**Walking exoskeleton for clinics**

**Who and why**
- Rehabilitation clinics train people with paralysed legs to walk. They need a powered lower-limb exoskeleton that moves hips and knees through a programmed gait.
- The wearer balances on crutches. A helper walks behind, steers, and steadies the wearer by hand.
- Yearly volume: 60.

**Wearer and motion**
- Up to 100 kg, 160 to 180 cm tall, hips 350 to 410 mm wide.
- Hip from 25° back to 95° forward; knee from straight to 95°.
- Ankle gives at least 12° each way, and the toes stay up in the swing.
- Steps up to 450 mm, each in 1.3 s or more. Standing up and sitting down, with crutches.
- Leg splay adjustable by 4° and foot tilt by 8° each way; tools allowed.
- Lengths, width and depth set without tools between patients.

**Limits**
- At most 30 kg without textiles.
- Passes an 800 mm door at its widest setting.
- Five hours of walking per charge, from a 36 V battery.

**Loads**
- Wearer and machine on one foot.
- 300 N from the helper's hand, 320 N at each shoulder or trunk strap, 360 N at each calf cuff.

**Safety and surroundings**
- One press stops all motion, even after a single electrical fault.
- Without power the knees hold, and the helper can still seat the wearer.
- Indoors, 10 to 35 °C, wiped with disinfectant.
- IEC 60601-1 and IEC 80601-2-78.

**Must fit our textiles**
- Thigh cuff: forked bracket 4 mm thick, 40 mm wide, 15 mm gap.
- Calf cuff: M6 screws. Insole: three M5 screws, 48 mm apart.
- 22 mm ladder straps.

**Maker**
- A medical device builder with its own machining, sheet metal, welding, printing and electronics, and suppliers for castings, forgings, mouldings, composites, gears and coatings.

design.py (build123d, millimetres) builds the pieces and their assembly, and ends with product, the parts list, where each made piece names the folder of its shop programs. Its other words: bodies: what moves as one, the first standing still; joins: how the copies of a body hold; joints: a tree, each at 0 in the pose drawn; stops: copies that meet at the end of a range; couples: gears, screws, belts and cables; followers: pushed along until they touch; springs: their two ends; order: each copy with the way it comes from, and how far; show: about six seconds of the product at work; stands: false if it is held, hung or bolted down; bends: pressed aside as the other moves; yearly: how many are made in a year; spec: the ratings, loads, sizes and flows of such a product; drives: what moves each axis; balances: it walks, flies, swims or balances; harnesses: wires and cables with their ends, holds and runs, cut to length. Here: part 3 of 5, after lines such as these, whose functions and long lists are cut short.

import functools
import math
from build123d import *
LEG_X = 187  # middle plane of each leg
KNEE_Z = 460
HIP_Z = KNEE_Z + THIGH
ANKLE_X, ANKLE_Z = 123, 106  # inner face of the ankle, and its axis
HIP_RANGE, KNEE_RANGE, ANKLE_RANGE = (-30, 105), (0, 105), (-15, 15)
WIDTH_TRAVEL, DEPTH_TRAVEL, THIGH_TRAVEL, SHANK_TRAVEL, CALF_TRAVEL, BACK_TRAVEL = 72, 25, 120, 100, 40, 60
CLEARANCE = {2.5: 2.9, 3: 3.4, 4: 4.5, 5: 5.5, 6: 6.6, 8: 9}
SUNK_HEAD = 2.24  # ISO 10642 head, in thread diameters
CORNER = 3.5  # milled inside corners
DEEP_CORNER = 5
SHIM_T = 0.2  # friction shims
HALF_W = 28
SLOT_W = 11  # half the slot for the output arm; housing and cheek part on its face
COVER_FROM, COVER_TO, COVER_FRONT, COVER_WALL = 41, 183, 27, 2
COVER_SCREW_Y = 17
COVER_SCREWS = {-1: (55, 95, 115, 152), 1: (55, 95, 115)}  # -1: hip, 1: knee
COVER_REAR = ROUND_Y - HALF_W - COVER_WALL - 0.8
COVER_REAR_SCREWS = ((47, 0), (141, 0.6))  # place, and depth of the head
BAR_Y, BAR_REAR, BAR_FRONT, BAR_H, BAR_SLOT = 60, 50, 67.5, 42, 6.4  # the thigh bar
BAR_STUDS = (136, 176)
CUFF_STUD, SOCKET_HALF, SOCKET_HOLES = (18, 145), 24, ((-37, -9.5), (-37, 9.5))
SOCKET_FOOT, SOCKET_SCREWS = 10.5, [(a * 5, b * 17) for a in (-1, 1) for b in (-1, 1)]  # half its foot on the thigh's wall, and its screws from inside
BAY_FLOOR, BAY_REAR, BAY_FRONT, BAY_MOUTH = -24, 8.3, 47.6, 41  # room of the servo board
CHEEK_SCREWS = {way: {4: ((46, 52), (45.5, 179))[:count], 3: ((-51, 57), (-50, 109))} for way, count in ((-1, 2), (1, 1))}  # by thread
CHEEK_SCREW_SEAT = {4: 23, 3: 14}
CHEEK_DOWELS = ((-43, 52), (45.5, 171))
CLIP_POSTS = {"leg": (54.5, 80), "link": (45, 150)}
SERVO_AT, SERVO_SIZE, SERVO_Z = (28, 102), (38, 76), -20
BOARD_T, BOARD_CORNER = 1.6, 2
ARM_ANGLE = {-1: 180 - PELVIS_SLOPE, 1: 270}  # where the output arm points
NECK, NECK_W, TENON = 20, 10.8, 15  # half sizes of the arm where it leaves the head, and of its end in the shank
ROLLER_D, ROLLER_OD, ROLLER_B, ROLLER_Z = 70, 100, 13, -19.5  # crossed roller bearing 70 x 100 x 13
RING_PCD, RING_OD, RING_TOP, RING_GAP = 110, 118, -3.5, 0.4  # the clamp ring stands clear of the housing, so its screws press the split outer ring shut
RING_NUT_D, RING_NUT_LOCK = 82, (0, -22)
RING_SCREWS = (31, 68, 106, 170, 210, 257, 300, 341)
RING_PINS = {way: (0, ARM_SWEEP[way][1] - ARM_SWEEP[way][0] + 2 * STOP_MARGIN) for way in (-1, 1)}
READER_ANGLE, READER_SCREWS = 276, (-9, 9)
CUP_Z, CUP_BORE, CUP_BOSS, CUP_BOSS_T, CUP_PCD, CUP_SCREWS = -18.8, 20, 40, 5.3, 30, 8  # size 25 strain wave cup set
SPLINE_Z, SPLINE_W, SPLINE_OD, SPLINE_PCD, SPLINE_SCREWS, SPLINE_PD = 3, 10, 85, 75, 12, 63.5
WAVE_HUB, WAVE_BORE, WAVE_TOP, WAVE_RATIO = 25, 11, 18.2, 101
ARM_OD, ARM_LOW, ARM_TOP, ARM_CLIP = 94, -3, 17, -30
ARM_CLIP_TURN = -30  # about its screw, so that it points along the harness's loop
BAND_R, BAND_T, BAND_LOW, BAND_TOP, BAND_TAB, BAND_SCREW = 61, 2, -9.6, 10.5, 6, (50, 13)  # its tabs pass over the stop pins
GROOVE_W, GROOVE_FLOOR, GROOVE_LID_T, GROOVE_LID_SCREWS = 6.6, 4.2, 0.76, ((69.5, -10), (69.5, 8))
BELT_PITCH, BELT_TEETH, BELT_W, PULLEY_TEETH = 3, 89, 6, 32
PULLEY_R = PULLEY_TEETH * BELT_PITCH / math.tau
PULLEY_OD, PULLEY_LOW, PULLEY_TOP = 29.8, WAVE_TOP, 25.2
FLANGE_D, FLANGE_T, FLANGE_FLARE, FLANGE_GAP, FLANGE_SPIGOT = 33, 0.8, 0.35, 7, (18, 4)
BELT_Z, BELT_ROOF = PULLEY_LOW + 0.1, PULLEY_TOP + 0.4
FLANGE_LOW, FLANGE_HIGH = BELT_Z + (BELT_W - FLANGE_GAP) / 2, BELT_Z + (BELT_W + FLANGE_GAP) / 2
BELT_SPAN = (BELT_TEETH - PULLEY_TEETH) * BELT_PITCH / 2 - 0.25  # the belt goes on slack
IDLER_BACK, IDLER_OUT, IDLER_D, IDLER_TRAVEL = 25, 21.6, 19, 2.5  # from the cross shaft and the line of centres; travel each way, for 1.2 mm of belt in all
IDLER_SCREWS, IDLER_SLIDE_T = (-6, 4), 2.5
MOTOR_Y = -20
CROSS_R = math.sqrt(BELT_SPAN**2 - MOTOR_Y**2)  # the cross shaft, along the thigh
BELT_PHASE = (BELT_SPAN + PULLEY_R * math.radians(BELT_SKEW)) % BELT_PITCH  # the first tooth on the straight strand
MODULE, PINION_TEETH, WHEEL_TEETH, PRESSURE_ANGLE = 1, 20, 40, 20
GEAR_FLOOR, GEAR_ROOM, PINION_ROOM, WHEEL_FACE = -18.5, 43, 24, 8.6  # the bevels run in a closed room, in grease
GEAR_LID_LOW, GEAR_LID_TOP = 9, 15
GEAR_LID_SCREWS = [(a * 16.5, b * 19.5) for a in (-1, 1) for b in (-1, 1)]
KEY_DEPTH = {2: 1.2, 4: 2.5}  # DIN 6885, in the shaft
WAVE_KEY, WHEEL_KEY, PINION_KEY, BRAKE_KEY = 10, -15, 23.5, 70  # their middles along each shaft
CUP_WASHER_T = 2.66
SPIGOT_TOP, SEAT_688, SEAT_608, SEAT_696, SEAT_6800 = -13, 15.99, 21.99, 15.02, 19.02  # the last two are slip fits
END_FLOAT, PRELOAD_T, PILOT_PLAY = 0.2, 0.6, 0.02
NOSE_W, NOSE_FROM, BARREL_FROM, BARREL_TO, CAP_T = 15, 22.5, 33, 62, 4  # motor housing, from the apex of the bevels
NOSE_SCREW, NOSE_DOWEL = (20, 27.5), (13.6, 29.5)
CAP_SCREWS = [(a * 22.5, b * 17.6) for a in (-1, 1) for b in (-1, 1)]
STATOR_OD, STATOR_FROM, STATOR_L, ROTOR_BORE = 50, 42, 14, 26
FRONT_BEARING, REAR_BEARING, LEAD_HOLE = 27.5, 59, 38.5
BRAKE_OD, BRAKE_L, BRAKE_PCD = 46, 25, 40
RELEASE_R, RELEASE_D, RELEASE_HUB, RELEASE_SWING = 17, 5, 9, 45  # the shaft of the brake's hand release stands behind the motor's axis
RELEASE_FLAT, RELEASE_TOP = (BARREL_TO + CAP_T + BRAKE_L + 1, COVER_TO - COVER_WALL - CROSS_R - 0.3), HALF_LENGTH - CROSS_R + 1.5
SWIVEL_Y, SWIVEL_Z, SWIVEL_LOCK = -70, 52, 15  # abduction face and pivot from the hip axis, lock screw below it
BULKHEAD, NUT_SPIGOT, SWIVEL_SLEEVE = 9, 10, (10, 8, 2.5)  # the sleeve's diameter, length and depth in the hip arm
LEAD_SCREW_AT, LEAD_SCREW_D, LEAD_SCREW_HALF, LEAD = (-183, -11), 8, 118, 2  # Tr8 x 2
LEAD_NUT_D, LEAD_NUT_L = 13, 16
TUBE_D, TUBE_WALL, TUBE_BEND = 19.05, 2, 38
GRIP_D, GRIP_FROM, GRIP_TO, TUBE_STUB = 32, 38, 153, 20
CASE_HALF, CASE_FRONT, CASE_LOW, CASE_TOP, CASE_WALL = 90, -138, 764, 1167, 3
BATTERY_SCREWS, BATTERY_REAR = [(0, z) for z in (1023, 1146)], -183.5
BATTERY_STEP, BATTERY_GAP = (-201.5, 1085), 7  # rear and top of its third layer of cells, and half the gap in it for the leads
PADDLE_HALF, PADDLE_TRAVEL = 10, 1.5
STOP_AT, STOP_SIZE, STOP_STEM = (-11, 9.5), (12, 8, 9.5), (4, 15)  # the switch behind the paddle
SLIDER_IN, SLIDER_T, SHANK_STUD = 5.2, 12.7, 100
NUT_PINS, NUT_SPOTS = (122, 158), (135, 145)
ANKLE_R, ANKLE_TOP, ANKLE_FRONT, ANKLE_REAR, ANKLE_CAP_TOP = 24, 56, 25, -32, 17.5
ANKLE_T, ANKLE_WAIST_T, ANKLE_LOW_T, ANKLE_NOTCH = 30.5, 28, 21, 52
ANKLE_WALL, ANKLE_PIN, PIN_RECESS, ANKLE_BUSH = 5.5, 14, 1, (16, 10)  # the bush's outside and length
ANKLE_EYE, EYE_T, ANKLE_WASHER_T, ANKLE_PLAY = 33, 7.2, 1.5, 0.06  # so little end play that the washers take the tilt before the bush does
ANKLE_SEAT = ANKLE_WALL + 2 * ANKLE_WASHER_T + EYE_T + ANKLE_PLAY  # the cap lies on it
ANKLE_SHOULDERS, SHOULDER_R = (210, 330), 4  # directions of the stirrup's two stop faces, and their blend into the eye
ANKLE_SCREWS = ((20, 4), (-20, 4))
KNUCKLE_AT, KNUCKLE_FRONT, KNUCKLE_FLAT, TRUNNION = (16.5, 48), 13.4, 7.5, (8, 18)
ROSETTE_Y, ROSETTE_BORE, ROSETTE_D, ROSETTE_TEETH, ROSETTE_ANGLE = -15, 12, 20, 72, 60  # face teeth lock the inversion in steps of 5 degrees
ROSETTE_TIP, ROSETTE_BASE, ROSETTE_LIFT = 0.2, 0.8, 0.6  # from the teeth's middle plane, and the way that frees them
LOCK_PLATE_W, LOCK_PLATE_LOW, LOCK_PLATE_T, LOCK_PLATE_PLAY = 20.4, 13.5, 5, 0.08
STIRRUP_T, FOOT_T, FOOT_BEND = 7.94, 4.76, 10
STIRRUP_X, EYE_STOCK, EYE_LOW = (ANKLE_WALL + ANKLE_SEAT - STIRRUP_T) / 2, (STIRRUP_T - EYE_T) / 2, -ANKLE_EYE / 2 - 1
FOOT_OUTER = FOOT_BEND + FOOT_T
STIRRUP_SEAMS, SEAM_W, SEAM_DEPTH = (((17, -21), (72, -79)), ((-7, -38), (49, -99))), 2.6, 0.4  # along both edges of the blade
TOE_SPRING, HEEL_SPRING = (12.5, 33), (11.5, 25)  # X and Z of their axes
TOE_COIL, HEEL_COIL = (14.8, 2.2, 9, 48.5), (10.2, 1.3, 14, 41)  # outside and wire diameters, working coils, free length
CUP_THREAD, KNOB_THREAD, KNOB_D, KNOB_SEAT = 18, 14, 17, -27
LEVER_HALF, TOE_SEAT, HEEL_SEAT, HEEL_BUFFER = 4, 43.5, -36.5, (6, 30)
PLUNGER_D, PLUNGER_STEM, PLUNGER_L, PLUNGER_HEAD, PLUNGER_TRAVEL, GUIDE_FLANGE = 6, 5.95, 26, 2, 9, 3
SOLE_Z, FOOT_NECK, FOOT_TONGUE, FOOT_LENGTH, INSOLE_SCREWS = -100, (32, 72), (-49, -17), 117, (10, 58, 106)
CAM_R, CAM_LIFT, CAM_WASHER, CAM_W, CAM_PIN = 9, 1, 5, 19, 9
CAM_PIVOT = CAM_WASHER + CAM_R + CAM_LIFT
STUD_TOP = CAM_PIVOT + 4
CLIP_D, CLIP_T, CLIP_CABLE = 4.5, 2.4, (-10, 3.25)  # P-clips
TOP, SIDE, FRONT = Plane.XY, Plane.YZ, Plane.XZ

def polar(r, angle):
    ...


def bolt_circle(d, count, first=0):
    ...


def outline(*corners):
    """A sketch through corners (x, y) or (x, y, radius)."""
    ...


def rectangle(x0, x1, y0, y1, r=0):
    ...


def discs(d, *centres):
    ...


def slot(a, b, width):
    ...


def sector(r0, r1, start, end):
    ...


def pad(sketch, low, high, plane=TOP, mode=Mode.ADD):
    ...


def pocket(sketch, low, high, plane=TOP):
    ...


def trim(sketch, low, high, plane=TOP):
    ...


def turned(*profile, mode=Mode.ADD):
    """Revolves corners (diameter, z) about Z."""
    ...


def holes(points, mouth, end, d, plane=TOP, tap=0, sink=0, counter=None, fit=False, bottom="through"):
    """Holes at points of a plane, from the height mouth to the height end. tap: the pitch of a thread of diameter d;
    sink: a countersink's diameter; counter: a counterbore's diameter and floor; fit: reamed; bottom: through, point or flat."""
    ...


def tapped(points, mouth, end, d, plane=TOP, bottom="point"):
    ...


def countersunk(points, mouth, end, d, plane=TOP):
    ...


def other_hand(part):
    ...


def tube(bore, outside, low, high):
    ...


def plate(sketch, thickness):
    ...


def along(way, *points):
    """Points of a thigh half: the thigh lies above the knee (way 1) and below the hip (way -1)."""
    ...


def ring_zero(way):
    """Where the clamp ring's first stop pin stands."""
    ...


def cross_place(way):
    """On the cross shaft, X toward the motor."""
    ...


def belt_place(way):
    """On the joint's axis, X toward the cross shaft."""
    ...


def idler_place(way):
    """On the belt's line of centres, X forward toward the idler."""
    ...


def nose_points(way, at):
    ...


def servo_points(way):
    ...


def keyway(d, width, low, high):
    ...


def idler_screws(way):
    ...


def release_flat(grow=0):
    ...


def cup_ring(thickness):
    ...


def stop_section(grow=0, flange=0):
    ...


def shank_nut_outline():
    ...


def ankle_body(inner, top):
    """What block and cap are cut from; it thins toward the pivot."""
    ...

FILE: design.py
def make_right_ankle_block():
    room, (rear, front) = ANKLE_EYE / 2 + 0.5, [shoulder + end for shoulder, end in zip(ANKLE_SHOULDERS, ANKLE_RANGE)]
    inner, outer = [KNUCKLE_AT[0] + side * (LOCK_PLATE_W + LOCK_PLATE_PLAY) / 2 for side in (-1, 1)]
    ear, fork = ROSETTE_Y - LOCK_PLATE_T, KNUCKLE_FRONT + ROSETTE_LIFT
    with BuildSketch(mode=Mode.PRIVATE) as swing:
        add(slot((0, 0), (0, -30), 2 * room) + sector(5, 40, rear, front))
        fillet([v for v in swing.vertices() if -room < v.Y < -1 and abs(v.X) < ANKLE_R], SHOULDER_R)
    with BuildPart() as block:
        ankle_body(0, ANKLE_TOP)
        pocket(rectangle(-40, 40, -40, ANKLE_CAP_TOP), ANKLE_SEAT, 40, SIDE)
        pocket(swing.sketch + rectangle(-13, 13, 0, ANKLE_CAP_TOP, CORNER), ANKLE_WALL, ANKLE_SEAT, SIDE)  # the eye's room; its two lower flanks are the ankle's stops
        pocket(rectangle(inner, inner + 10.5, -room, fork, DEEP_CORNER), ANKLE_CAP_TOP - CORNER, ANKLE_TOP)  # the lever's room
        pocket(rectangle(inner, outer, ear, fork) + discs(5, *[(x, y) for x in (inner + 2.5, outer - 2.5) for y in (ear, fork)]), KNUCKLE_AT[1] - LOCK_PLATE_LOW, ANKLE_TOP)
        pocket(rectangle(KNUCKLE_AT[0], 40, ROSETTE_Y, fork), ANKLE_NOTCH, ANKLE_TOP)
        pocket(discs(ANKLE_PIN + PILOT_PLAY), ANKLE_WALL - PIN_RECESS, ANKLE_WALL, SIDE)
        countersunk([(0, 0)], 0, ANKLE_WALL, 5, SIDE)
        holes([(3, 50), (3, 45)], ANKLE_T, outer, 2.5, SIDE)
        tapped(ANKLE_SCREWS, ANKLE_SEAT, ANKLE_SEAT - 8, 3, SIDE)
        holes([KNUCKLE_AT], -ANKLE_REAR, -ear, 8.2, FRONT, counter=(13.5, -ANKLE_REAR - 8))
        holes([KNUCKLE_AT], -ANKLE_FRONT, -fork, TRUNNION[0] - 0.02, FRONT, fit=True)
        for at, d, face, thread_end, end in ((TOE_SPRING, CUP_THREAD, -ANKLE_FRONT, -16, -3), (HEEL_SPRING, KNOB_THREAD, -KNOB_SEAT, 14, 8)):
            holes([at], face, end, d - 1, FRONT, bottom="flat")
            holes([at], face, thread_end, d, FRONT, tap=1, bottom="flat")
    return block.part


def make_left_ankle_block():
    return other_hand(make_right_ankle_block())


def make_right_ankle_cap():
    with BuildPart() as cap:
        ankle_body(ANKLE_SEAT, ANKLE_CAP_TOP - 0.1)
        pocket(discs(ANKLE_PIN + PILOT_PLAY), ANKLE_SEAT, ANKLE_SEAT + PIN_RECESS, SIDE)
        countersunk([(0, 0)], ANKLE_LOW_T, ANKLE_SEAT, 5, SIDE)
        countersunk(ANKLE_SCREWS, ANKLE_LOW_T, ANKLE_SEAT, 3, SIDE)
    return cap.part


def make_left_ankle_cap():
    return other_hand(make_right_ankle_cap())


def make_ankle_pin():
    """A screw in each end ties block and cap together, close to the thrust washers."""
    low, high = ANKLE_WALL - PIN_RECESS, ANKLE_SEAT + PIN_RECESS
    with BuildPart() as pin:
        turned((0, low), (ANKLE_PIN - 0.5, low), (ANKLE_PIN, low + 0.25), (ANKLE_PIN, high - 0.25), (ANKLE_PIN - 0.5, high), (0, high))
        tapped([(0, 0)], low, high, 5, bottom="through")
    return pin.part


def make_spring_cup():
    """M18 x 1, into the front of the ankle block at z = 0."""
    d, depth = CUP_THREAD, TOE_SEAT + GUIDE_FLANGE - ANKLE_FRONT
    with BuildPart() as cup:
        turned((0, -7), (d - 1, -7), (d, -6.5), (d, -1.6), (d - 1.2, -1.6), (d - 1.2, 0), (22, 0), (22, depth + 0.5), (20, depth + 1.5), (0, depth + 1.5))
        holes([(0, 0)], -7, depth, TOE_COIL[0] + 0.2, bottom="flat")
    return cup.part


def make_toe_plunger():
    """Its stop screw ends its stroke with the foot level, so the toe spring's whole preload holds the foot there."""
    head, end = LEVER_HALF + PLUNGER_HEAD, LEVER_HALF + PLUNGER_L
    with BuildPart() as plunger:
        turned((0, LEVER_HALF), (13.4, LEVER_HALF), (14, LEVER_HALF + 0.3), (14, head), (PLUNGER_STEM, head), (PLUNGER_STEM, end - 0.3), (PLUNGER_STEM - 0.4, end), (0, end))
        tapped([(0, 0)], end, end - 9.5, 4)
    return plunger.part


def make_plunger_guide():
    """Stands inside the toe spring, which seats on its flange."""
    nose, end, flange = LEVER_HALF + PLUNGER_HEAD + PLUNGER_TRAVEL, TOE_SEAT + GUIDE_FLANGE, TOE_COIL[0] + 0.15
    with BuildPart() as guide:
        turned((0, nose), (9, nose), (10, nose + 1), (10, TOE_SEAT), (flange, TOE_SEAT), (flange, end - 0.3), (flange - 0.6, end), (0, end))
        holes([(0, 0)], end, nose, PLUNGER_D, counter=(8, LEVER_HALF + PLUNGER_L), fit=True)
    return guide.part


def make_ankle_knob():
    """M14 x 1, with a knurled rim; its 3 mm of travel set where the heel buffer starts to bear, from 6 degrees toe up to level."""
    d, depth = KNOB_THREAD, KNOB_SEAT - HEEL_SEAT
    with BuildPart() as knob:
        turned((0, -8), (d - 1, -8), (d, -7.5), (d, 1.4), (d - 1.2, 1.4), (d - 1.2, 3), (KNOB_D, 3), (KNOB_D, depth + 0.7), (KNOB_D - 1.6, depth + 1.5), (0, depth + 1.5))
        holes([(0, 0)], -8, depth, HEEL_COIL[0] + 0.4, bottom="flat")
    return knob.part


def stirrup_outline():
    """An eye on the ankle pin, the lever between the springs above it, two stop shoulders and the sloping blade below."""
    (rear, front), tip = ANKLE_SHOULDERS, TOE_SPRING[1] + LEVER_HALF
    with BuildSketch(mode=Mode.PRIVATE) as plan:
        add(outline((0, 0), polar(ANKLE_R + 0.5, front), (81, -75, 1), (47, -106, 1), (-18, -35, 1), (-11, -28, 2), (-15, -22, 1), polar(ANKLE_R + 0.5, rear)))
        add(outline((-7, 0), (7, 0), (LEVER_HALF, 19), (LEVER_HALF, tip, LEVER_HALF), (-LEVER_HALF, tip, LEVER_HALF), (-LEVER_HALF, 19)))
        Circle(ANKLE_EYE / 2)
        for way, radius in ((1, 0.8), (-1, SHOULDER_R)):
            fillet([v for v in plan.vertices() if abs(math.hypot(v.X, v.Y) - ANKLE_EYE / 2) < 0.01 and way * v.Y > 1], radius)
    return plan.sketch


def make_stirrup():
    with BuildPart() as stirrup:
        pad(stirrup_outline(), 0, STIRRUP_T)
        for face, way in ((0, 1), (STIRRUP_T, -1)):
            pocket(Sketch() + [slot(*ends, SEAM_W) for ends in STIRRUP_SEAMS], face, face + way * SEAM_DEPTH)
            pocket(rectangle(-40, 40, EYE_LOW, 40), face, face + way * EYE_STOCK)  # thrust faces, ground after the tempering
        holes([(0, 0)], STIRRUP_T, 0, ANKLE_BUSH[0], fit=True)
    return stirrup.part


def foot_blade():
    """The upright part of the foot plate, down to its bend."""
    low = SOLE_Z + FOOT_OUTER
    return outline((FOOT_NECK[0], low), (FOOT_NECK[1], low), (FOOT_NECK[1], -79, 2), (75.5, -75.5, 1), (28, -24, 2), (-8, -36, 2), (FOOT_NECK[0], -79.5, 3))


def foot_tongue():
    """The flat part, from the bend inward; the insole is screwed to it."""
    bend, (inner, outer) = STIRRUP_X - FOOT_OUTER, FOOT_TONGUE
    return outline((bend, FOOT_NECK[0]), (bend, FOOT_NECK[1]), (outer, FOOT_NECK[1], 8), (outer, FOOT_LENGTH, 6), (inner, FOOT_LENGTH, 6), (inner, 0, 2), (outer, 0, 2), (outer, FOOT_NECK[0], 6))


def make_right_foot_plate():
    """Welded to the stirrup and tempered with it to 34 HRC, 900 MPa: wearer and machine on one tongue make 300 MPa in the bend."""
    with BuildPart() as foot:
        pad(foot_blade(), STIRRUP_X - FOOT_T, STIRRUP_X, SIDE)
        pad(Pos(STIRRUP_X - FOOT_OUTER, SOLE_Z + FOOT_OUTER) * sector(FOOT_BEND, FOOT_OUTER, 270, 360), -FOOT_NECK[0], -FOOT_NECK[1], FRONT)
        pad(foot_tongue(), SOLE_Z, SOLE_Z + FOOT_T)
        tapped([(sum(FOOT_TONGUE) / 2, y) for y in INSOLE_SCREWS], SOLE_Z, SOLE_Z + FOOT_T, 5, bottom="through")
    return foot.part


def make_left_foot_plate():
    return other_hand(make_right_foot_plate())


def make_toe_spring():
    """146 N with the foot level: 4.2 N m more than the heel spring, against 1.3 of dead weight and 2 of calf tone. Shot peened, 550 to 980 MPa."""
    return tube(TOE_COIL[0] - 2 * TOE_COIL[1], TOE_COIL[0], 0, TOE_SEAT - LEVER_HALF - PLUNGER_HEAD)

def make_heel_spring():
    return tube(HEEL_COIL[0] - 2 * HEEL_COIL[1], HEEL_COIL[0], 0, -HEEL_SEAT - LEVER_HALF)


# ======================================================================== bought parts

HEX_KEY = {2.5: 2, 3: 2.5, 4: 3, 5: 4, 6: 5, 8: 6}
SMALL_HEX_KEY = {2.5: 1.5, 3: 2, 4: 2.5, 5: 3, 6: 4}
CAP_HEAD = {2.5: 4.5, 3: 5.5, 4: 7, 5: 8.5, 6: 10, 8: 13}
BUTTON_HEAD = {2.5: 4.7, 3: 5.7, 4: 7.6, 5: 9.5, 6: 10.5}
BEARINGS = {688: (8, 10.6, 16, 5), 608: (8, 12.5, 22, 7), 696: (6, 8.9, 15, 5), 698: (8, 11, IDLER_D, 6), 6800: (10, 12.6, 19, 5)}  # bore, between the rings, outside, width; all sealed


def hexagon(across):
    return outline(*bolt_circle(across / math.cos(math.radians(30)), 6))


def shank(d, length):
    return (0, -length), (0.8 * d, -length), (d, 0.1 * d - length)


def make_cap_screw(d, length):
    with BuildPart() as screw:
        turned(*shank(d, length), (d, 0), (CAP_HEAD[d], 0), (CAP_HEAD[d], 0.9 * d), (0.9 * CAP_HEAD[d], d), (0, d))
        pocket(hexagon(HEX_KEY[d]), 0.45 * d, d)
    return screw.part


def make_sunk_screw(d, length):
    with BuildPart() as screw:
        turned(*shank(d, length), (d, (1 - SUNK_HEAD) * d / 2), (SUNK_HEAD * d, 0), (0, 0))
        pocket(hexagon(SMALL_HEX_KEY[d]), -0.44 * d, 0)
    return screw.part


def make_button_screw(d, length):
    with BuildPart() as screw:
        turned(*shank(d, length), (d, 0), (BUTTON_HEAD[d], 0), (BUTTON_HEAD[d], 0.1 * d), (0.75 * BUTTON_HEAD[d], 0.42 * d, 0.5 * d), (0.85 * d, 0.55 * d), (0, 0.55 * d))
        pocket(hexagon(SMALL_HEX_KEY[d]), 0.2 * d, d)
    return screw.part


def make_set_screw(d, length):
    with BuildPart() as screw:
        turned(*shank(d, length), (d, 0), (0, 0))
        pocket(hexagon(d / 2), -2, 0)
    return screw.part


def make_tapping_screw(d, length):
    with BuildPart() as screw:
        turned((0, -length), (0.6, -length), (d, 0.8 * d - length), (d, 0), (1.9 * d, 0), (1.9 * d, 1.4), (3.6, 2.4), (0, 2.4))
        pocket(rectangle(-1.4, 1.4, -0.35, 0.35) + rectangle(-0.35, 0.35, -1.4, 1.4), 1.1, 3)
    return screw.part


def make_stud(d, length):
    with BuildPart() as rod:
        turned(*shank(d, length), (d, 0), (0, 0))
    return rod.part


def make_dowel(d, length):
    with BuildPart() as pin:
        turned((0, 0), (0.8 * d, 0), (d, 0.1 * d), (d, length - 0.1 * d), (0.8 * d, length), (0, length))
    return pin.part


def make_insert(d, length):
    return tube(d, d + 1, -length, 0)


def make_key(width, length):
    with BuildPart() as key:
        pad(slot((0, (width - length) / 2), (0, (length - width) / 2), width), 0, width, SIDE)
    return key.part


def make_inner_ring(number):
    bore, between, outside, width = BEARINGS[number]
    return tube(bore, between, 0, width)


def make_outer_ring(number):
    bore, between, outside, width = BEARINGS[number]
    return tube(between + 0.1, outside, 0, width)


def make_thumb_screw():
    with BuildPart() as screw:
        turned(*shank(6, 15), (6, 0), (16, 0), (16, 2), (32, 2), (32, 8), (30, 9), (0, 9))
        pocket(discs(10, *bolt_circle(36, 6)), 2, 9)
    return screw.part


def make_roller_inner_ring():
    with BuildPart() as ring:
        turned((ROLLER_D, 0), (83.7, 0), (83.7, 3), (84.2, 3), (91.2, 6.5), (84.2, 10), (83.7, 10), (83.7, ROLLER_B), (ROLLER_D, ROLLER_B))
    return ring.part


def make_roller_outer_ring():
    with BuildPart() as ring:
        turned((ROLLER_OD - 1, 0), (84.4, 0), (84.4, 3), (91.4, 6.5), (84.4, 10), (84.4, ROLLER_B), (ROLLER_OD - 1, ROLLER_B), (ROLLER_OD, ROLLER_B - 0.5), (ROLLER_OD, 0.5))
    return ring.part


def make_circular_spline():
    return plate(discs(SPLINE_OD) - discs(SPLINE_PD + 0.1) - discs(CLEARANCE[4], *bolt_circle(SPLINE_PCD, SPLINE_SCREWS, 15)), SPLINE_W)


def make_flexspline():
    low = CUP_Z - SPLINE_Z
    with BuildPart() as cup:
        turned((CUP_BORE, low), (CUP_BOSS, low), (CUP_BOSS, low + 0.4), (57, low + 0.4), (62.3, low + 3), (62.3, -0.8), (63.1, 0), (63.1, SPLINE_W), (61.3, SPLINE_W), (61.3, low + 3.4), (56.2, low + 1.1),
               (CUP_BOSS, low + 1.1), (CUP_BOSS, low + CUP_BOSS_T), (CUP_BORE, low + CUP_BOSS_T))
        holes(bolt_circle(CUP_PCD, CUP_SCREWS, 22.5), low, low + CUP_BOSS_T, CLEARANCE[6])
    return cup.part


def make_wave_generator():
    with BuildPart() as plug:
        turned((WAVE_BORE, 0), (61.1, 0), (61.1, 9.7), (55.6, 9.7), (55.6, 7), (48.5, 7), (48.5, 9.7), (WAVE_HUB, 9.7), (WAVE_HUB, WAVE_TOP - SPLINE_Z), (WAVE_BORE, WAVE_TOP - SPLINE_Z))
        keyway(WAVE_BORE, 4, 0, 20)
    return plug.part


def make_lip_seal():
    with BuildPart() as seal:
        turned((32, 0), (32, 4), (26, 4), (WAVE_HUB, 1.5), (WAVE_HUB, 0.8), (26.6, 0.8), (27.6, 3), (30, 3), (30, 0))
    return seal.part


def make_o_ring():
    with BuildPart() as ring:
        Torus((82.5 + 1.5) / 2, 1.5 / 2)
    return ring.part


def make_belt():
    """Clockwise round the cross shaft's pulley, behind the idler and round the wave shaft's pulley."""
    back, tooth = 0.8, ((-0.95, -0.38), (-0.5, -1.5), (0.5, -1.5), (0.95, -0.38))
    wheels = [(Vector(0, 0), PULLEY_R), (Vector(BELT_SPAN, 0), PULLEY_R), (Vector(BELT_SPAN - IDLER_BACK, -IDLER_OUT), -IDLER_D / 2 - back)]
    strands = list(zip(wheels, wheels[1:] + wheels[:1]))
    normals = [math.degrees(math.atan2((b - a).Y, (b - a).X) + math.acos((ra - rb) / (b - a).length)) for (a, ra), (b, rb) in strands]

    def line(h):
        """h outside the pitch line."""
        edges = []
        for ((a, ra), (b, rb)), on, off in zip(strands, normals, normals[1:] + normals[:1]):
            wrap = -((on - off) % 360) if rb > 0 else (off - on) % 360
            edges += [Edge.make_line(a + polar(ra + h, on), b + polar(rb + h, on)), Edge.make_three_point_arc(*[b + polar(rb + h, on + share * wrap) for share in (0, 0.5, 1)])]
        return edges

    def point(s, h):
        for edge in pitch_line * 2:
            if s <= edge.length:
                return tuple(edge @ (s / edge.length) + (edge % (s / edge.length)).rotate(Axis.Z, 90) * h)[:2]
            s -= edge.length

    pitch_line = line(0)
    return plate(Sketch() + Face(Wire(line(back))) - outline(*[point(BELT_PHASE + k * BELT_PITCH + u, h) for k in range(BELT_TEETH) for u, h in tooth]), BELT_W)


def make_stator():
    with BuildPart() as stator:  # the Hall board lies on the lower windings
        turned((35, 0), (37.6, 0), (37.6, -5.2), (45, -5.2), (45, -4), (46.8, -3), (46.8, 0), (STATOR_OD, 0), (STATOR_OD, STATOR_L), (46.8, STATOR_L), (46.8, STATOR_L + 3), (44.8, STATOR_L + 4), (39.6, STATOR_L + 4),
               (37.6, STATOR_L + 3), (37.6, STATOR_L), (35, STATOR_L))
    return stator.part


def make_brake_body():
    posts = bolt_circle(BRAKE_PCD, 3)
    with BuildPart() as body:
        turned((11.5, 4), (BRAKE_OD - 1, 4), (BRAKE_OD - 1, 6.6), (BRAKE_OD, 6.6), (BRAKE_OD, BRAKE_L), (11.5, BRAKE_L))
        pad(discs(5, *posts), 0, 4)
        holes(posts, BRAKE_L, 0, 3.2)
        pocket(discs(RELEASE_D + 0.06, (-RELEASE_R, 0)), 7, BRAKE_L)
    return body.part


def make_brake_cam():
    """The shaft of the hand release, with a flat for its lever."""
    with BuildPart() as cam:
        pad(discs(RELEASE_D), BARREL_TO + CAP_T + 7, RELEASE_FLAT[0])
        pad(release_flat(), *RELEASE_FLAT)
    return cam.part


def make_brake_rotor():
    with BuildPart() as rotor:
        turned((6, 0), (33, 0), (33, 4), (10.5, 4), (10.5, 8), (6, 8))
        keyway(6, 2, 0, 8)
    return rotor.part


def make_encoder_body():
    with BuildPart() as body:
        turned((13, 0), (22, 0), (22, 6), (0, 6), (0, 3.6), (13, 3.6))
    return body.part


def make_arc_scale():
    return plate(sector(ARM_OD / 2, ARM_OD / 2 + 1.4, 106, 256), 8)


def make_read_head():
    return plate(sector(ARM_OD / 2 + 2, RING_OD / 2, -13, 13) - discs(CLEARANCE[2.5], *[polar(RING_PCD / 2, a) for a in READER_SCREWS]), 7)


def make_cable_clip():
    """Its screw stands on the origin, the cable lies along Y at CLIP_CABLE."""
    with BuildPart() as clip:
        pad(discs(CLIP_D + 2, CLIP_CABLE) + rectangle(CLIP_CABLE[0], 4.5, 0, CLIP_T) - discs(CLIP_D, CLIP_CABLE), -5, 5, FRONT)
        holes([(0, 0)], CLIP_T, 0, 4.4)
    return clip.part


def make_cam_lever():
    """Shut; on the clamped face, the handle toward +X."""
    cam = CAM_WASHER + CAM_R
    half = [(-CAM_R - 1, CAM_W / 2), (7, CAM_W / 2, 6), (18, 5.8, 20), (50, 9.3, 60), (71, 7.5, 5)]
    with BuildPart() as lever:
        pad(discs(2 * CAM_R, (0, cam)) + outline((2, 22), (16, 15.5, 20), (50, 22, 50), (71, 14, 2), (69.5, 10, 1.5), (49, 16.5, 45), (17, 10.5, 20), (2, 6)), -CAM_W / 2, CAM_W / 2, FRONT)
        trim(outline(*half, *[(x, -y, *r) for x, y, *r in half[::-1]]), 0, 30)
        pocket(rectangle(-CAM_R, 7, -3.5, 3.5), 0, 30)
        holes([(0, CAM_PIVOT)], CAM_W / 2, -CAM_W / 2, CAM_PIN + 0.1, FRONT)
    return lever.part


def make_cam_pin():
    with BuildPart() as pin:
        pad(discs(CAM_PIN, (0, CAM_PIVOT)), -CAM_W / 2, CAM_W / 2, FRONT)
        holes([(0, 0)], 0, 30, 6)
    return pin.part


def make_cam_washer():
    with BuildPart() as washer:
        turned((6.3, 0), (18, 0), (18, 2.5), (16, CAM_WASHER), (6.3, CAM_WASHER))
    return washer.part


def make_buckle():
    """On its screw, the nose toward +Y."""
    with BuildPart() as buckle:
        pad(outline((-15, -12, 1), (15, -12, 1), (15, 15, 12), (-15, 15, 12)), 0, 7)
        pocket(rectangle(-11.5, 11.5, -9.5, -6), 0, 7)
        pocket(rectangle(-11.5, 11.5, -0.5, 1), 6, 7)
        pocket(outline((6, 7), (16, 4), (16, 7)), -15, 15, SIDE)
        holes([(0, 0)], 0, 5.8, 3)
    return buckle.part


def make_battery():
    """Two stacks of 8 + 7 + 5 nested 21700 cells lie across it; the protection board and the inserts stand between them."""
    rear, top = BATTERY_STEP
    front = CASE_FRONT - CASE_WALL
    with BuildPart() as pack:
        pad(outline((front, 976, 2), (front, 1161, 2), (-170, 1161, 3), (BATTERY_REAR, 1135, 12), (BATTERY_REAR, top), (rear, top, 12), (rear, 976, 3)), -80, 80, SIDE)
        pocket(rectangle(rear - 1, BATTERY_REAR, 970, top + 1), -BATTERY_GAP, BATTERY_GAP, SIDE)  # the leads leave here
        holes(BATTERY_SCREWS, -front, 10 - front, 5, FRONT)
    return pack.part


def make_main_switch():
    with BuildPart() as switch:
        pad(rectangle(-10.5, 10.5, -7.5, 7.5, 1), 0, 2)
        pad(outline((-7.5, 2), (7.5, 2), (7.5, 5), (0, 3), (-7.5, 2.4)), -5, 5, FRONT)
        pad(rectangle(-9.6, 9.6, -6.5, 6.5), -12.5, 0)
        pad(outline((-10.1, -CASE_WALL), (10.1, -CASE_WALL), (9.6, -9), (-9.6, -9)), -2.5, 2.5, FRONT)  # its two clips
        pad(rectangle(-0.4, 0.4, -2.4, 2.4) + rectangle(6.6, 7.4, -2.4, 2.4), -20, -12.5)
    return switch.part


def make_charge_socket():
    with BuildPart() as socket:
        turned((0, -12), (12, -12), (12, 0), (15, 0), (15, 2), (6, 2), (6, -8), (2.5, -8), (2.5, 0), (0, 0))
        pad(discs(1.6, (-3, 0), (3, 0)), -16, -12)
    return socket.part


def make_stop_button():
    with BuildPart() as button:
        pad(stop_section(flange=2), 0, 1.5)
        pad(stop_section(), 1.5, STOP_SIZE[2])
        pocket(discs(STOP_STEM[0] + 0.1), 2, STOP_SIZE[2])
        pocket(discs(STOP_STEM[0] + 1.6), 2, 4 + PADDLE_TRAVEL)
    return button.part


def make_stop_stem():
    with BuildPart() as stem:
        pad(discs(STOP_STEM[0] + 1.5), 2 + PADDLE_TRAVEL, 4 + PADDLE_TRAVEL)
        pad(discs(STOP_STEM[0]), 4 + PADDLE_TRAVEL, STOP_STEM[1])
    return stem.part


def make_tube_grommet():
    bore = TUBE_D - 2 * TUBE_WALL
    with BuildPart() as grommet:
        turned((9, -6), (bore - 1, -6), (bore + 0.3, -4.5), (bore + 0.3, 0), (18, 0), (18, 1.5), (10, 1.5), (9, 1))
    return grommet.part


def make_panel_nut():
    return plate(hexagon(14) - discs(12), 3)


def make_rotor():
    return tube(ROTOR_BORE, 33.8, -2, STATOR_L + 2)


def make_encoder_magnet():
    return tube(6.04, 10, 0.3, 3)


def make_stop_buffer():
    return tube(4.7, 8, 0, 8)


def make_width_screw():
    return tube(0, LEAD_SCREW_D, -LEAD_SCREW_HALF, LEAD_SCREW_HALF)


def make_width_nut():
    return tube(LEAD_SCREW_D + 0.1, LEAD_NUT_D - 0.05, -LEAD_NUT_L, 0)


def make_grip():
    with BuildPart() as grip:
        turned((18.5, GRIP_FROM), (GRIP_D, GRIP_FROM, 1.5), (GRIP_D, GRIP_TO, 1.5), (18.5, GRIP_TO))
    return grip.part


def make_heel_buffer():
    return tube(0, HEEL_BUFFER[0], 0, HEEL_BUFFER[1])


def make_swivel_shim():
    return plate(rectangle(-10.5, 10.5, -SWIVEL_LOCK - 5.5, 8, 1) - discs(SWIVEL_SLEEVE[0] + 0.2) - discs(8.2, (0, -SWIVEL_LOCK)), SHIM_T)


def make_swivel_sleeve():
    return tube(8.2, SWIVEL_SLEEVE[0], 0, SWIVEL_SLEEVE[1])


def make_shank_shim():
    return plate(shank_nut_outline() - discs(6.2, *[(0, -a) for a in (SHANK_STUD, *NUT_PINS)]), SHIM_T)


def make_preload_washer():
    return tube(11.5, 14.8, 0, PRELOAD_T)


def make_cup_shim():
    return cup_ring(SHIM_T)


def make_ankle_washer():
    return tube(ANKLE_BUSH[0] + 0.2, ANKLE_EYE, 0, ANKLE_WASHER_T)


def make_grommet():
    with BuildPart() as grommet:
        turned((4.6, -3.2), (5.6, -3.2), (6.3, -2.4), (6.3, 0), (8, 0), (8, 1), (5.6, 1), (4.6, 0.4))
    return grommet.part


def make_ankle_bush():
    bore, (outside, length) = ANKLE_PIN + 0.06, ANKLE_BUSH
    with BuildPart() as bush:
        turned((bore, 0), (outside - 0.5, 0), (outside, 0.6), (outside, length - 0.6), (outside - 0.5, length), (bore, length))
    return bush.part


# ======================================================================== where each copy goes, in the order of assembly

PLACES, BODIES, JOINS, JOINTS, COUPLES, STOPS, SPRINGS, DRIVES, FOLLOWERS, BENDS = {}, {"frame": []}, [], [], [], [], [], [], [], []
BENCHES = [[]]  # the steps of the product, and of each group that is being built aside
SIDES = {-1: "left", 1: "right"}
X, Y, Z = Vector(1, 0, 0), Vector(0, 1, 0), Vector(0, 0, 1)
STANDARDS = {"Cap screw": "ISO4762 M", "Sunk screw": "ISO10642 M", "Button screw": "ISO7380 M", "Set screw": "ISO4026 M", "Stud": "ROD M", "Insert": "INSERT M", "Dowel": "ISO2338 ", "Tapping screw": "TAPPING "}
FASTENERS, CLIPS = {}, {}


def spot(place, *point):
    return [round(v, 3) for v in (place * Pos(*point)).position]


def heading(place, *direction):
    return [round(v, 5) for v in (place * Pos(*direction)).position - place.position]


def facing(point, direction, x=None):
    return Plane(point, x_dir=x, z_dir=direction).location


def copy(piece, place, body):
    PLACES.setdefault(piece, []).append(place)
    BODIES.setdefault(body, []).append(f"{piece}-{len(PLACES[piece])}")
    return BODIES[body][-1]


def step(names, place, way, travel):
    BENCHES[-1].append({"put": names, "from": heading(place, way), "travel": travel} if BENCHES[-1] else {"put": names})


def put(piece, place, body, way=Z, travel=60, join=None):
    """Places a copy, which comes from way (in its own frame)."""
    name = copy(piece, place, body)
    step([name], place, way, travel)
    if join:
        JOINS.append([name, *join])
    return name


def aside():
    BENCHES.append([])


def bring(group, place, way, travel, path=None):
    steps = BENCHES.pop()
    BENCHES[-1].append({"group": group, "steps": steps})
    BENCHES[-1].append({"put": ["@" + group], "path": [heading(place, *move) for move in path]} if path else {"put": ["@" + group], "from": heading(place, way), "travel": travel})


def fasten(kind, d, length, frame, points, height, body, plane=TOP, out=1, join=None, travel=None):
    """Standard parts at points of a plane of the frame, their heads toward out. Screws into metal go in with thread locker, but for those that lock a setting."""
    piece = f"{kind} {STANDARDS[kind].partition(' ')[2]}{d}x{length}"
    FASTENERS[piece] = {"bought": f"{STANDARDS[kind]}{d}x{length}"}
    places = [frame * plane.location * facing((*p, height), out * Z) for p in points]
    names = [copy(piece, place, body) for place in places]
    step(names, places[0], Z, travel or length + 30)
    JOINS.extend([name, *join] for name in names if join)
    return names


def ball_bearing(number, place, inner_body, outer_body, way):
    names = [copy(f"Inner ring {number}", place, inner_body), copy(f"Outer ring {number}", place, outer_body)]
    step(names, place, way, 50)
    return names


def joint(name, kind, on, moves, at, axis, span=None, **more):
    JOINTS.append({"name": name, "type": kind, "on": on, "moves": moves, "at": at, "axis": list(axis), **({"range": span} if span else {}), **more})


def cam_lever(name, place, body):
    """Thrust washer, lever and cross pin, on a stud whose far end is fixed with thread locker ("glue"."""
    washer = put("Cam washer", place, body, travel=30)
    lever, pin = copy("Cam lever", place, name), copy("Cam pin", place, body)
    step([lever, pin], place, Z, 30)
    joint(name, "hinge", body, name, spot(place, 0, 0, CAM_PIVOT), heading(place, -Y), (0, 90), holds_by=[lever, washer])
    return {name: 90}


def drive_frame(side, way):
    return Pos(side * LEG_X, 0, KNEE_Z if way > 0 else HIP_Z) * SIDE.location


def motor_frame(side, way):
    return drive_frame(side, way) * facing((MOTOR_Y, way * CROSS_R, 0), way * Y, X)


def socket_frame(side):
    return drive_frame(side, 1) * facing((*CUFF_STUD, -side * (HALF_W + COVER_WALL)), -side * Z, X)


def fit_cuff_socket(side, body):
    """On the inner wall of the lower thigh: the right leg's housing, the left leg's cheek."""
    put("Cuff socket", socket_frame(side), body, Z, 20)
    fasten("Sunk screw", 4, 8, socket_frame(side), SOCKET_SCREWS, -HALF_W - COVER_WALL - BAY_FLOOR, body, out=-1, travel=50)


def build_motor(at, thigh, rotor, braked):
    made, top = {}, BARREL_TO + CAP_T
    barrel = made["barrel"] = put("Motor housing", at, thigh)
    put("Grommet", at * facing((27, 0, LEAD_HOLE), X), thigh, Z, 20, (barrel, "press"))
    made["stator"] = put("Stator", at * Pos(0, 0, STATOR_FROM), thigh, join=(barrel, "glue"))
    aside()
    shaft = put("Knee motor shaft" if braked else "Hip motor shaft", at, rotor)
    made["rotor"] = put("Rotor", at * Pos(0, 0, STATOR_FROM), rotor, join=(shaft, "glue"))
    bearings = [ball_bearing(number, at * Pos(0, 0, z), rotor, thigh, way) for number, z, way in ((608, FRONT_BEARING, -Z), (696, REAR_BEARING, Z))]
    put("Small key", at * Pos(4 - KEY_DEPTH[2], 0, PINION_KEY), rotor, X, 20, (shaft, "press"))
    bring(rotor + " shaft", at, Z, 60)
    put("Preload washer", at * Pos(0, 0, REAR_BEARING + 5), thigh)
    back = put("Motor cap" if braked else "Hip motor cap", at, thigh)
    JOINS.extend([inner, shaft, "press"] for inner, outer in bearings)  # the journals are k5, drawn at their nominal size
    JOINS.append([bearings[0][1], barrel, "press"])
    fasten("Cap screw", 3, 10, at, CAP_SCREWS, top, thigh)
    made["pinion"] = put("Bevel pinion", at, rotor, -Z, 20, (shaft, "glue"))  # retaining compound; the key carries the torque
    if braked:
        put("Small key", at * Pos(3 - KEY_DEPTH[2], 0, BRAKE_KEY), rotor, X, 30, (shaft, "press"))
        parts = [copy("Brake body", at * Pos(0, 0, top), thigh), copy("Brake rotor", at * Pos(0, 0, top), rotor), copy("Brake cam", at * Pos(-RELEASE_R, 0), rotor + " release")]
        step(parts, at, Z, 40)
        top, back = top + BRAKE_L, parts[0]
        fasten("Cap screw", 3, 30, at, bolt_circle(BRAKE_PCD, 3), top, thigh)
        made["brake"], made["release"] = back, parts[2]
        joint(rotor + " release", "hinge", thigh, rotor + " release", spot(at, -RELEASE_R, 0, top), heading(at, Z), (0, RELEASE_SWING), holds_by=[parts[2], back])
    put("Encoder magnet", at * Pos(0, 0, top), rotor, Z, 10, (shaft, "glue"))
    made["encoder"] = put("Encoder body", at * Pos(0, 0, top), thigh, Z, 10, (back, "glue"))
    return made


def build_drive(side, way):
    """One housing with all that goes into it before its cheek."""
    axis = f"{SIDES[side]} {'knee' if way > 0 else 'hip'}"
    thigh, output = (f"{SIDES[side]} lower thigh", f"{SIDES[side]} shank") if way > 0 else (f"{SIDES[side]} upper thigh", f"{SIDES[side]} hip arm")
    wave, cross, rotor = axis + " wave", axis + " cross shaft", axis + " motor"
    at, motor = drive_frame(side, way), motor_frame(side, way)
    arm, ring = at * Rot(0, 0, ARM_ANGLE[way]), at * Rot(0, 0, ring_zero(way))
    belt, idler = at * belt_place(way), axis + " idler"
    first, second = belt * Rot(0, 0, -way * math.degrees(BELT_PHASE / PULLEY_R)), at * cross_place(way)
    made = {"housing": put("Knee housing" if way > 0 else "Hip housing", at, thigh)}
    if way > 0 and side > 0:
        fit_cuff_socket(side, thigh)

    aside()
    hub = put("Output hub", arm, output)
    put("Clamp ring", ring, thigh, -Z)
    step([copy("Roller inner ring", at * Pos(0, 0, ROLLER_Z), output), copy("Roller outer ring", at * Pos(0, 0, ROLLER_Z), thigh)], at, -Z, 40)
    put("Ring nut", arm, output, -Z, join=(hub, "glue"))
    for face in (-1, 1):
        fasten("Set screw", 3, 6, arm, [RING_NUT_LOCK], face * RING_NUT_D / 2, output, SIDE, face)
    BENCHES[-1].append({"put": [copy("O-ring", at * Pos(0, 0, -0.5), output)], "in_place": "opened"})
    bring(axis + " hub", at, Z, 60)
    for point in [polar(RING_PCD / 2, a) for a in RING_PINS[way]]:
        pin = put("Stop pin", ring * Pos(*point, -19), thigh, join=(made["housing"], "press"))
        put("Stop buffer", ring * Pos(*point, RING_TOP), thigh, Z, 30, (pin, "press"))
    fasten("Sunk screw", 3, 12, ring, [polar(RING_PCD / 2, a) for a in RING_SCREWS], RING_TOP, thigh)

    put("Cup shim", at * Pos(0, 0, CUP_Z - SHIM_T), thigh)
    cup = put("Flexspline", at * Pos(0, 0, SPLINE_Z), thigh)
    put("Cup washer", at * Pos(0, 0, CUP_Z + CUP_BOSS_T), thigh)
    fasten("Cap screw", 5, 14, at, bolt_circle(CUP_PCD, CUP_SCREWS, 22.5), CUP_Z + CUP_BOSS_T + CUP_WASHER_T, thigh)  # 6 N m each: the shim holds 430 N m
    JOINS.append([ball_bearing(688, at * Pos(0, 0, SPIGOT_TOP - 5), wave, thigh, Z)[1], made["housing"], "press"])
    put("Wave spacer", at, wave)
    spline = put("Circular spline", arm * Pos(0, 0, SPLINE_Z), output)
    generator = put("Wave generator", first * Pos(0, 0, SPLINE_Z), wave)
    made["reader"] = put("Read head", ring * Rot(0, 0, READER_ANGLE) * Pos(0, 0, RING_TOP), thigh)
    fasten("Cap screw", 2.5, 12, ring, [polar(RING_PCD / 2, READER_ANGLE + a) for a in READER_SCREWS], RING_TOP + 7, thigh)

    aside()
    made["arm"] = put("Knee arm" if way > 0 else "Hip arm", arm, output)
    put("Lip seal", at * Pos(0, 0, ARM_TOP - 3.8), output, Z, 20, (made["arm"], "press"))
    put("Arc scale", arm * Pos(0, 0, ARM_LOW), output, -X, 60, (made["arm"], "glue"))
    put("Guard band", arm, output, Z, 40)
    for face in (-1, 1):
        fasten("Cap screw", 2.5, 6, arm, [BAND_SCREW], face * (NECK + BAND_T), output, FRONT, face)
    bring(axis + " output", at, Z, 60)
    fasten("Sunk screw", 4, 20, arm, bolt_circle(SPLINE_PCD, SPLINE_SCREWS, 15), ARM_TOP, output)

    JOINS.append([ball_bearing(688, second * Pos(0, 0, GEAR_FLOOR - 5), cross, thigh, Z)[1], made["housing"], "press"])
    aside()
    cross_shaft = put("Cross shaft", second, cross)
    put("Gear lid", second, thigh, -Z)
    JOINS.append([ball_bearing(6800, second * Pos(0, 0, GEAR_LID_LOW), cross, thigh, -Z)[0], cross_shaft, "press"])
    put("Small key", second * Pos(4 - KEY_DEPTH[2], 0, WHEEL_KEY), cross, X, 20, (cross_shaft, "press"))
    wheel = put("Bevel wheel", second * Rot(180, 0, 0), cross, Z, 30)
    bring(cross, at, Z, 60)
    fasten("Sunk screw", 3, 10, second, GEAR_LID_SCREWS, GEAR_LID_TOP, thigh)

    aside()
    wave_shaft = put("Wave shaft", first, wave)
    put("Wave key", first * Pos(WAVE_BORE / 2 - KEY_DEPTH[4], 0, WAVE_KEY), wave, X, 20, (wave_shaft, "press"))
    JOINS.append([ball_bearing(688, first * Pos(0, 0, PULLEY_TOP - 5), thigh, wave, Z)[1], wave_shaft, "press"])
    bring(wave + " shaft", at, Z, 60)

    aside()
    made |= build_motor(motor, thigh, rotor, way > 0)
    bring(rotor, motor, Z, 100)
    fasten("Dowel", 3, 36, at, nose_points(way, NOSE_DOWEL), -NOSE_W - 4.5, thigh, join=(made["housing"], "press"))
    fasten("Cap screw", 4, 35, at, nose_points(way, NOSE_SCREW), NOSE_W - 2, thigh)
    made["board"] = put("Servo board", at * Pos(SERVO_AT[0], way * SERVO_AT[1], SERVO_Z) * Rot(0, 0, 90 - 90 * way), thigh)
    fasten("Cap screw", 2.5, 6, at, servo_points(way), SERVO_Z + BOARD_T, thigh, travel=50)
    aside()
    slide = put("Idler slide", at * idler_place(way), thigh)
    hub, roller = ball_bearing(698, at * idler_place(way) * Pos(IDLER_OUT, 0, BELT_Z), thigh, idler, Z)
    JOINS.append([hub, slide, "glue"])
    bring(idler, at, Z, 20)
    toothed = put("Belt", belt * Pos(0, 0, BELT_Z + BELT_W * (way < 0)) * Rot(90 - 90 * way, 0, 0), thigh, way * Z, 20)
    put("Pulley flange", second * Pos(0, 0, FLANGE_HIGH), cross, Z, 10)
    fasten("Sunk screw", 4, 10, second, [(0, 0)], FLANGE_HIGH + FLANGE_T, cross)
    fasten("Cap screw", 3, 6, at, idler_screws(way), GEAR_LID_TOP + IDLER_SLIDE_T, thigh)
    if way > 0:
        put("Cuff spacer", at * Pos(*CUFF_STUD), thigh, join=(made["housing"], "glue"))
    else:
        clip = arm * Rot(0, 0, ARM_CLIP) * Pos(SPLINE_PCD / 2, 0, ARM_TOP) * Rot(0, 0, ARM_CLIP_TURN)
        made["neck"] = put("Cable clip", clip, output, Z, 20)
        fasten("Button screw", 4, 6, clip, [(0, 0)], CLIP_T, output)
        put("Groove lid", arm * Pos(0, 0, NECK_W - GROOVE_LID_T), output, Z, 20)
        fasten("Cap screw", 2.5, 5, arm, GROOVE_LID_SCREWS, NECK_W, output)
    for name, (y, r) in CLIP_POSTS.items():
        if way < 0 or name == "link":
            made[name] = put("Cable clip", at * Pos(y, way * r, SLOT_W), thigh, Z, 20)
            made["last"] = fasten("Button screw", 4, 10, at, [(y, way * r)], SLOT_W + CLIP_T, thigh)[0]

    origin = spot(at, 0, 0, 0)
    joint(axis, "hinge", *((thigh, output) if way > 0 else (output, thigh)), origin, -way * X, KNEE_RANGE if way > 0 else HIP_RANGE)
    joint(wave, "hinge", thigh, wave, origin, -X)
    joint(cross, "hinge", thigh, cross, spot(second, 0, 0, 0), -X)
    joint(idler, "hinge", thigh, idler, spot(at * idler_place(way), IDLER_OUT, 0, BELT_Z), -X)
    joint(rotor, "hinge", thigh, rotor, spot(motor, 0, 0, STATOR_FROM), heading(motor, -Z))
    COUPLES.extend([{"follows": wave, "drive": axis, "ratio": WAVE_RATIO, "between": [generator, spline if way > 0 else cup], "unit": True},
                    {"follows": cross, "drive": wave, "between": [cross_shaft, wave_shaft], "belt": toothed},
                    {"follows": idler, "drive": wave, "between": [roller, wave_shaft], "belt": toothed, "crossed": True},
                    {"follows": rotor, "drive": cross, "ratio": WHEEL_TEETH / PINION_TEETH, "between": [made["pinion"], wheel]}])
    DRIVES.append({"joint": axis, "by": [made["stator"], made["rotor"]], "rated": 58, "peak": 125, "speed": 133 if way > 0 else 90, "brake": way > 0})
    return made


def build_thigh(side):
    leg, made = SIDES[side], {}
    upper, lower, knee = f"{leg} upper thigh", f"{leg} lower thigh", drive_frame(side, 1)
    made[-1] = build_drive(side, -1)
    bar = put("Thigh bar", knee, upper)
    bar_screws = along(-1, *[(BAR_Y, r) for r in BAR_STUDS])
    fasten("Sunk screw", 6, 25, drive_frame(side, -1), bar_screws, -HALF_W, upper, out=-1)
    aside()
    made[1] = build_drive(side, 1)
    bring(f"{leg} knee drive", knee, -Y, 200)
    for way, body in ((1, lower), (-1, upper)):
        at, out = drive_frame(side, way), HALF_W + COVER_WALL
        fasten("Dowel", 4, 10, at, along(way, *CHEEK_DOWELS), SLOT_W - 6, body, join=(made[way]["housing"], "press"))
        if way > 0 and side < 0:
            aside()
            made[way]["cheek"] = put("Knee cheek", at, body)
            fit_cuff_socket(side, body)
            bring(f"{leg} knee cheek", at, Z, 60)
        else:
            made[way]["cheek"] = put("Knee cheek" if way > 0 else "Hip cheek", at, body)
        for d, points in CHEEK_SCREWS[way].items():
            fasten("Cap screw", d, 20 if d > 3 else 10, at, along(way, *points), CHEEK_SCREW_SEAT[d], body)
        if way > 0:
            put(f"{leg.title()} knee cover", at, body, -X, 110)
            put("Release lever", motor_frame(side, way) * Pos(-RELEASE_R, 0), f"{leg} knee motor release", Z, 15, (made[way]["release"], "glue"))
        else:
            fasten("Sunk screw", 6, 25, at, bar_screws, HALF_W, body)
            put("Hip cover", at, body, -X, 110)
        for face in (-1, 1):
            fasten("Sunk screw", 3, 6, at, along(way, *[(COVER_SCREW_Y, r) for r in COVER_SCREWS[way]]), face * out, body, out=face)
        for (r, sunk), length in zip(COVER_REAR_SCREWS, (8, 16)):
            fasten("Sunk screw", 3, length, at, [(way * r, 0)], COVER_REAR + sunk, body, SIDE, -1)
    studs = fasten("Sunk screw", 6, 75, knee, [(BAR_Y, r) for r in BAR_STUDS], -side * HALF_W, lower, out=-side, join=(made[1]["housing" if side > 0 else "cheek"], "glue"))
    opened = {}
    for r, way, name in zip(BAR_STUDS, (-1, 1), ("lower", "upper")):
        opened |= cam_lever(f"{leg} {name} thigh lever", knee * facing((BAR_Y, r, side * HALF_W), side * Z, way * Y), lower)
    nut = put("Cuff nut", socket_frame(side), lower, Z, 20)
    lever = knee * facing((*CUFF_STUD, side * HALF_W), side * Z, -Y)
    fasten("Stud", 6, 90, lever, [(0, 0)], STUD_TOP, lower, join=(nut, "glue"))
    cam_lever(f"{leg} cuff lever", lever, lower)
    joint(f"{leg} thigh length", "slide", upper, lower, spot(knee, BAR_Y, 150, 0), -Z, (0, THIGH_TRAVEL), after=opened, holds_by=[made[1]["housing"], bar])
    STOPS.extend([{"joint": f"{leg} thigh length", "at": 0, "between": [made[1]["housing"], made[-1]["housing"]]}, {"joint": f"{leg} thigh length", "at": THIGH_TRAVEL, "between": [studs[0], bar]}])
    return made

def build_ankle(side):
    leg, at = SIDES[side], Pos(side * ANKLE_X, 0, ANKLE_Z)
    ankle, foot, toe_plunger = f"{leg} ankle block", f"{leg} foot", f"{leg} toe plunger"
    block = put(f"{leg.title()} ankle block", at, ankle)
    across = lambda x: at * facing((side * x, 0, 0), side * X)
    toe, heel = [at * facing((side * x, 0, z), Y) for x, z in (TOE_SPRING, HEEL_SPRING)]
    aside()
    stirrup = put("Stirrup", at * Pos(min(side * STIRRUP_X, side * (STIRRUP_X + STIRRUP_T)), 0, 0) * SIDE.location, foot)
    sole = put(f"{leg.title()} foot plate", at, foot, -side * X, 20, (stirrup, "weld"))  # TIG all round with matching filler; the groove under the bend is filled, and the toes are ground smooth before the hardening
    put("Ankle bush", across(STIRRUP_X + (STIRRUP_T - ANKLE_BUSH[1]) / 2), foot, Z, 20, (stirrup, "press"))
    put("Ankle washer", across(ANKLE_WALL), ankle, -Z, 20)
    put("Ankle washer", across(ANKLE_SEAT - ANKLE_WASHER_T), ankle, Z, 20)
    bring(foot, at, -Z, 70)
    put("Ankle pin", across(0), ankle, Z, 40)
    put(f"{leg.title()} ankle cap", at, ankle, side * X, 20)
    fasten("Sunk screw", 3, 12, at, ANKLE_SCREWS, side * ANKLE_LOW_T, ankle, SIDE, side)
    for face, out in ((0, -side), (side * ANKLE_LOW_T, side)):
        fasten("Sunk screw", 5, 10, at, [(0, 0)], face, ankle, SIDE, out)

    aside()
    guide = put("Plunger guide", toe, ankle)
    toe_spring = put("Toe spring", toe * Pos(0, 0, LEVER_HALF + PLUNGER_HEAD), toe_plunger, -Z)
    plunger = put("Toe plunger", toe, toe_plunger, -Z)
    stop = fasten("Button screw", 4, 8, toe, [(0, 0)], LEVER_HALF + PLUNGER_L, toe_plunger)[0]
    put("Spring cup", toe * Pos(0, 0, ANKLE_FRONT), ankle, join=(guide, "glue"))  # retaining compound on the guide's flange
    bring(toe_plunger, toe, Z, 40)
    heel_spring = put("Heel spring", heel * Pos(0, 0, HEEL_SEAT), ankle, -Z)
    aside()
    knob = put("Ankle knob", heel * facing((0, 0, KNOB_SEAT), -Z), ankle)
    BENDS.append([put("Heel buffer", heel * Pos(0, 0, HEEL_SEAT), ankle, join=(knob, "glue")), stirrup])
    bring(f"{leg} ankle knob", heel, -Z, 40)
    lock = put("Lock plate", at * facing((side * KNUCKLE_AT[0], ROSETTE_Y, KNUCKLE_AT[1]), Y, -X), ankle, Y, 30)

    joint(f"{leg} ankle", "hinge", ankle, foot, spot(at, side * (STIRRUP_X + STIRRUP_T / 2), 0, 0), X, ANKLE_RANGE)
    joint(toe_plunger, "slide", ankle, toe_plunger, spot(toe, 0, 0, PLUNGER_L), Y, (0, PLUNGER_TRAVEL))
    FOLLOWERS.append({"joint": toe_plunger, "between": [plunger, stirrup], "toward": -1})
    SPRINGS.extend([{"copy": toe_spring, "from": [ankle, spot(toe, 0, 0, TOE_SEAT)], "to": [toe_plunger, spot(toe, 0, 0, LEVER_HALF + PLUNGER_HEAD)]},
                    {"copy": heel_spring, "from": [ankle, spot(heel, 0, 0, HEEL_SEAT)], "to": [foot, spot(heel, 0, 0, -LEVER_HALF)]}])
    STOPS.extend({"joint": f"{leg} ankle", "at": end, "between": [stirrup, block]} for end in ANKLE_RANGE)
    STOPS.extend({"joint": toe_plunger, "at": end, "between": [name, guide]} for end, name in ((0, stop), (PLUNGER_TRAVEL, plunger)))
    return block, lock, sole
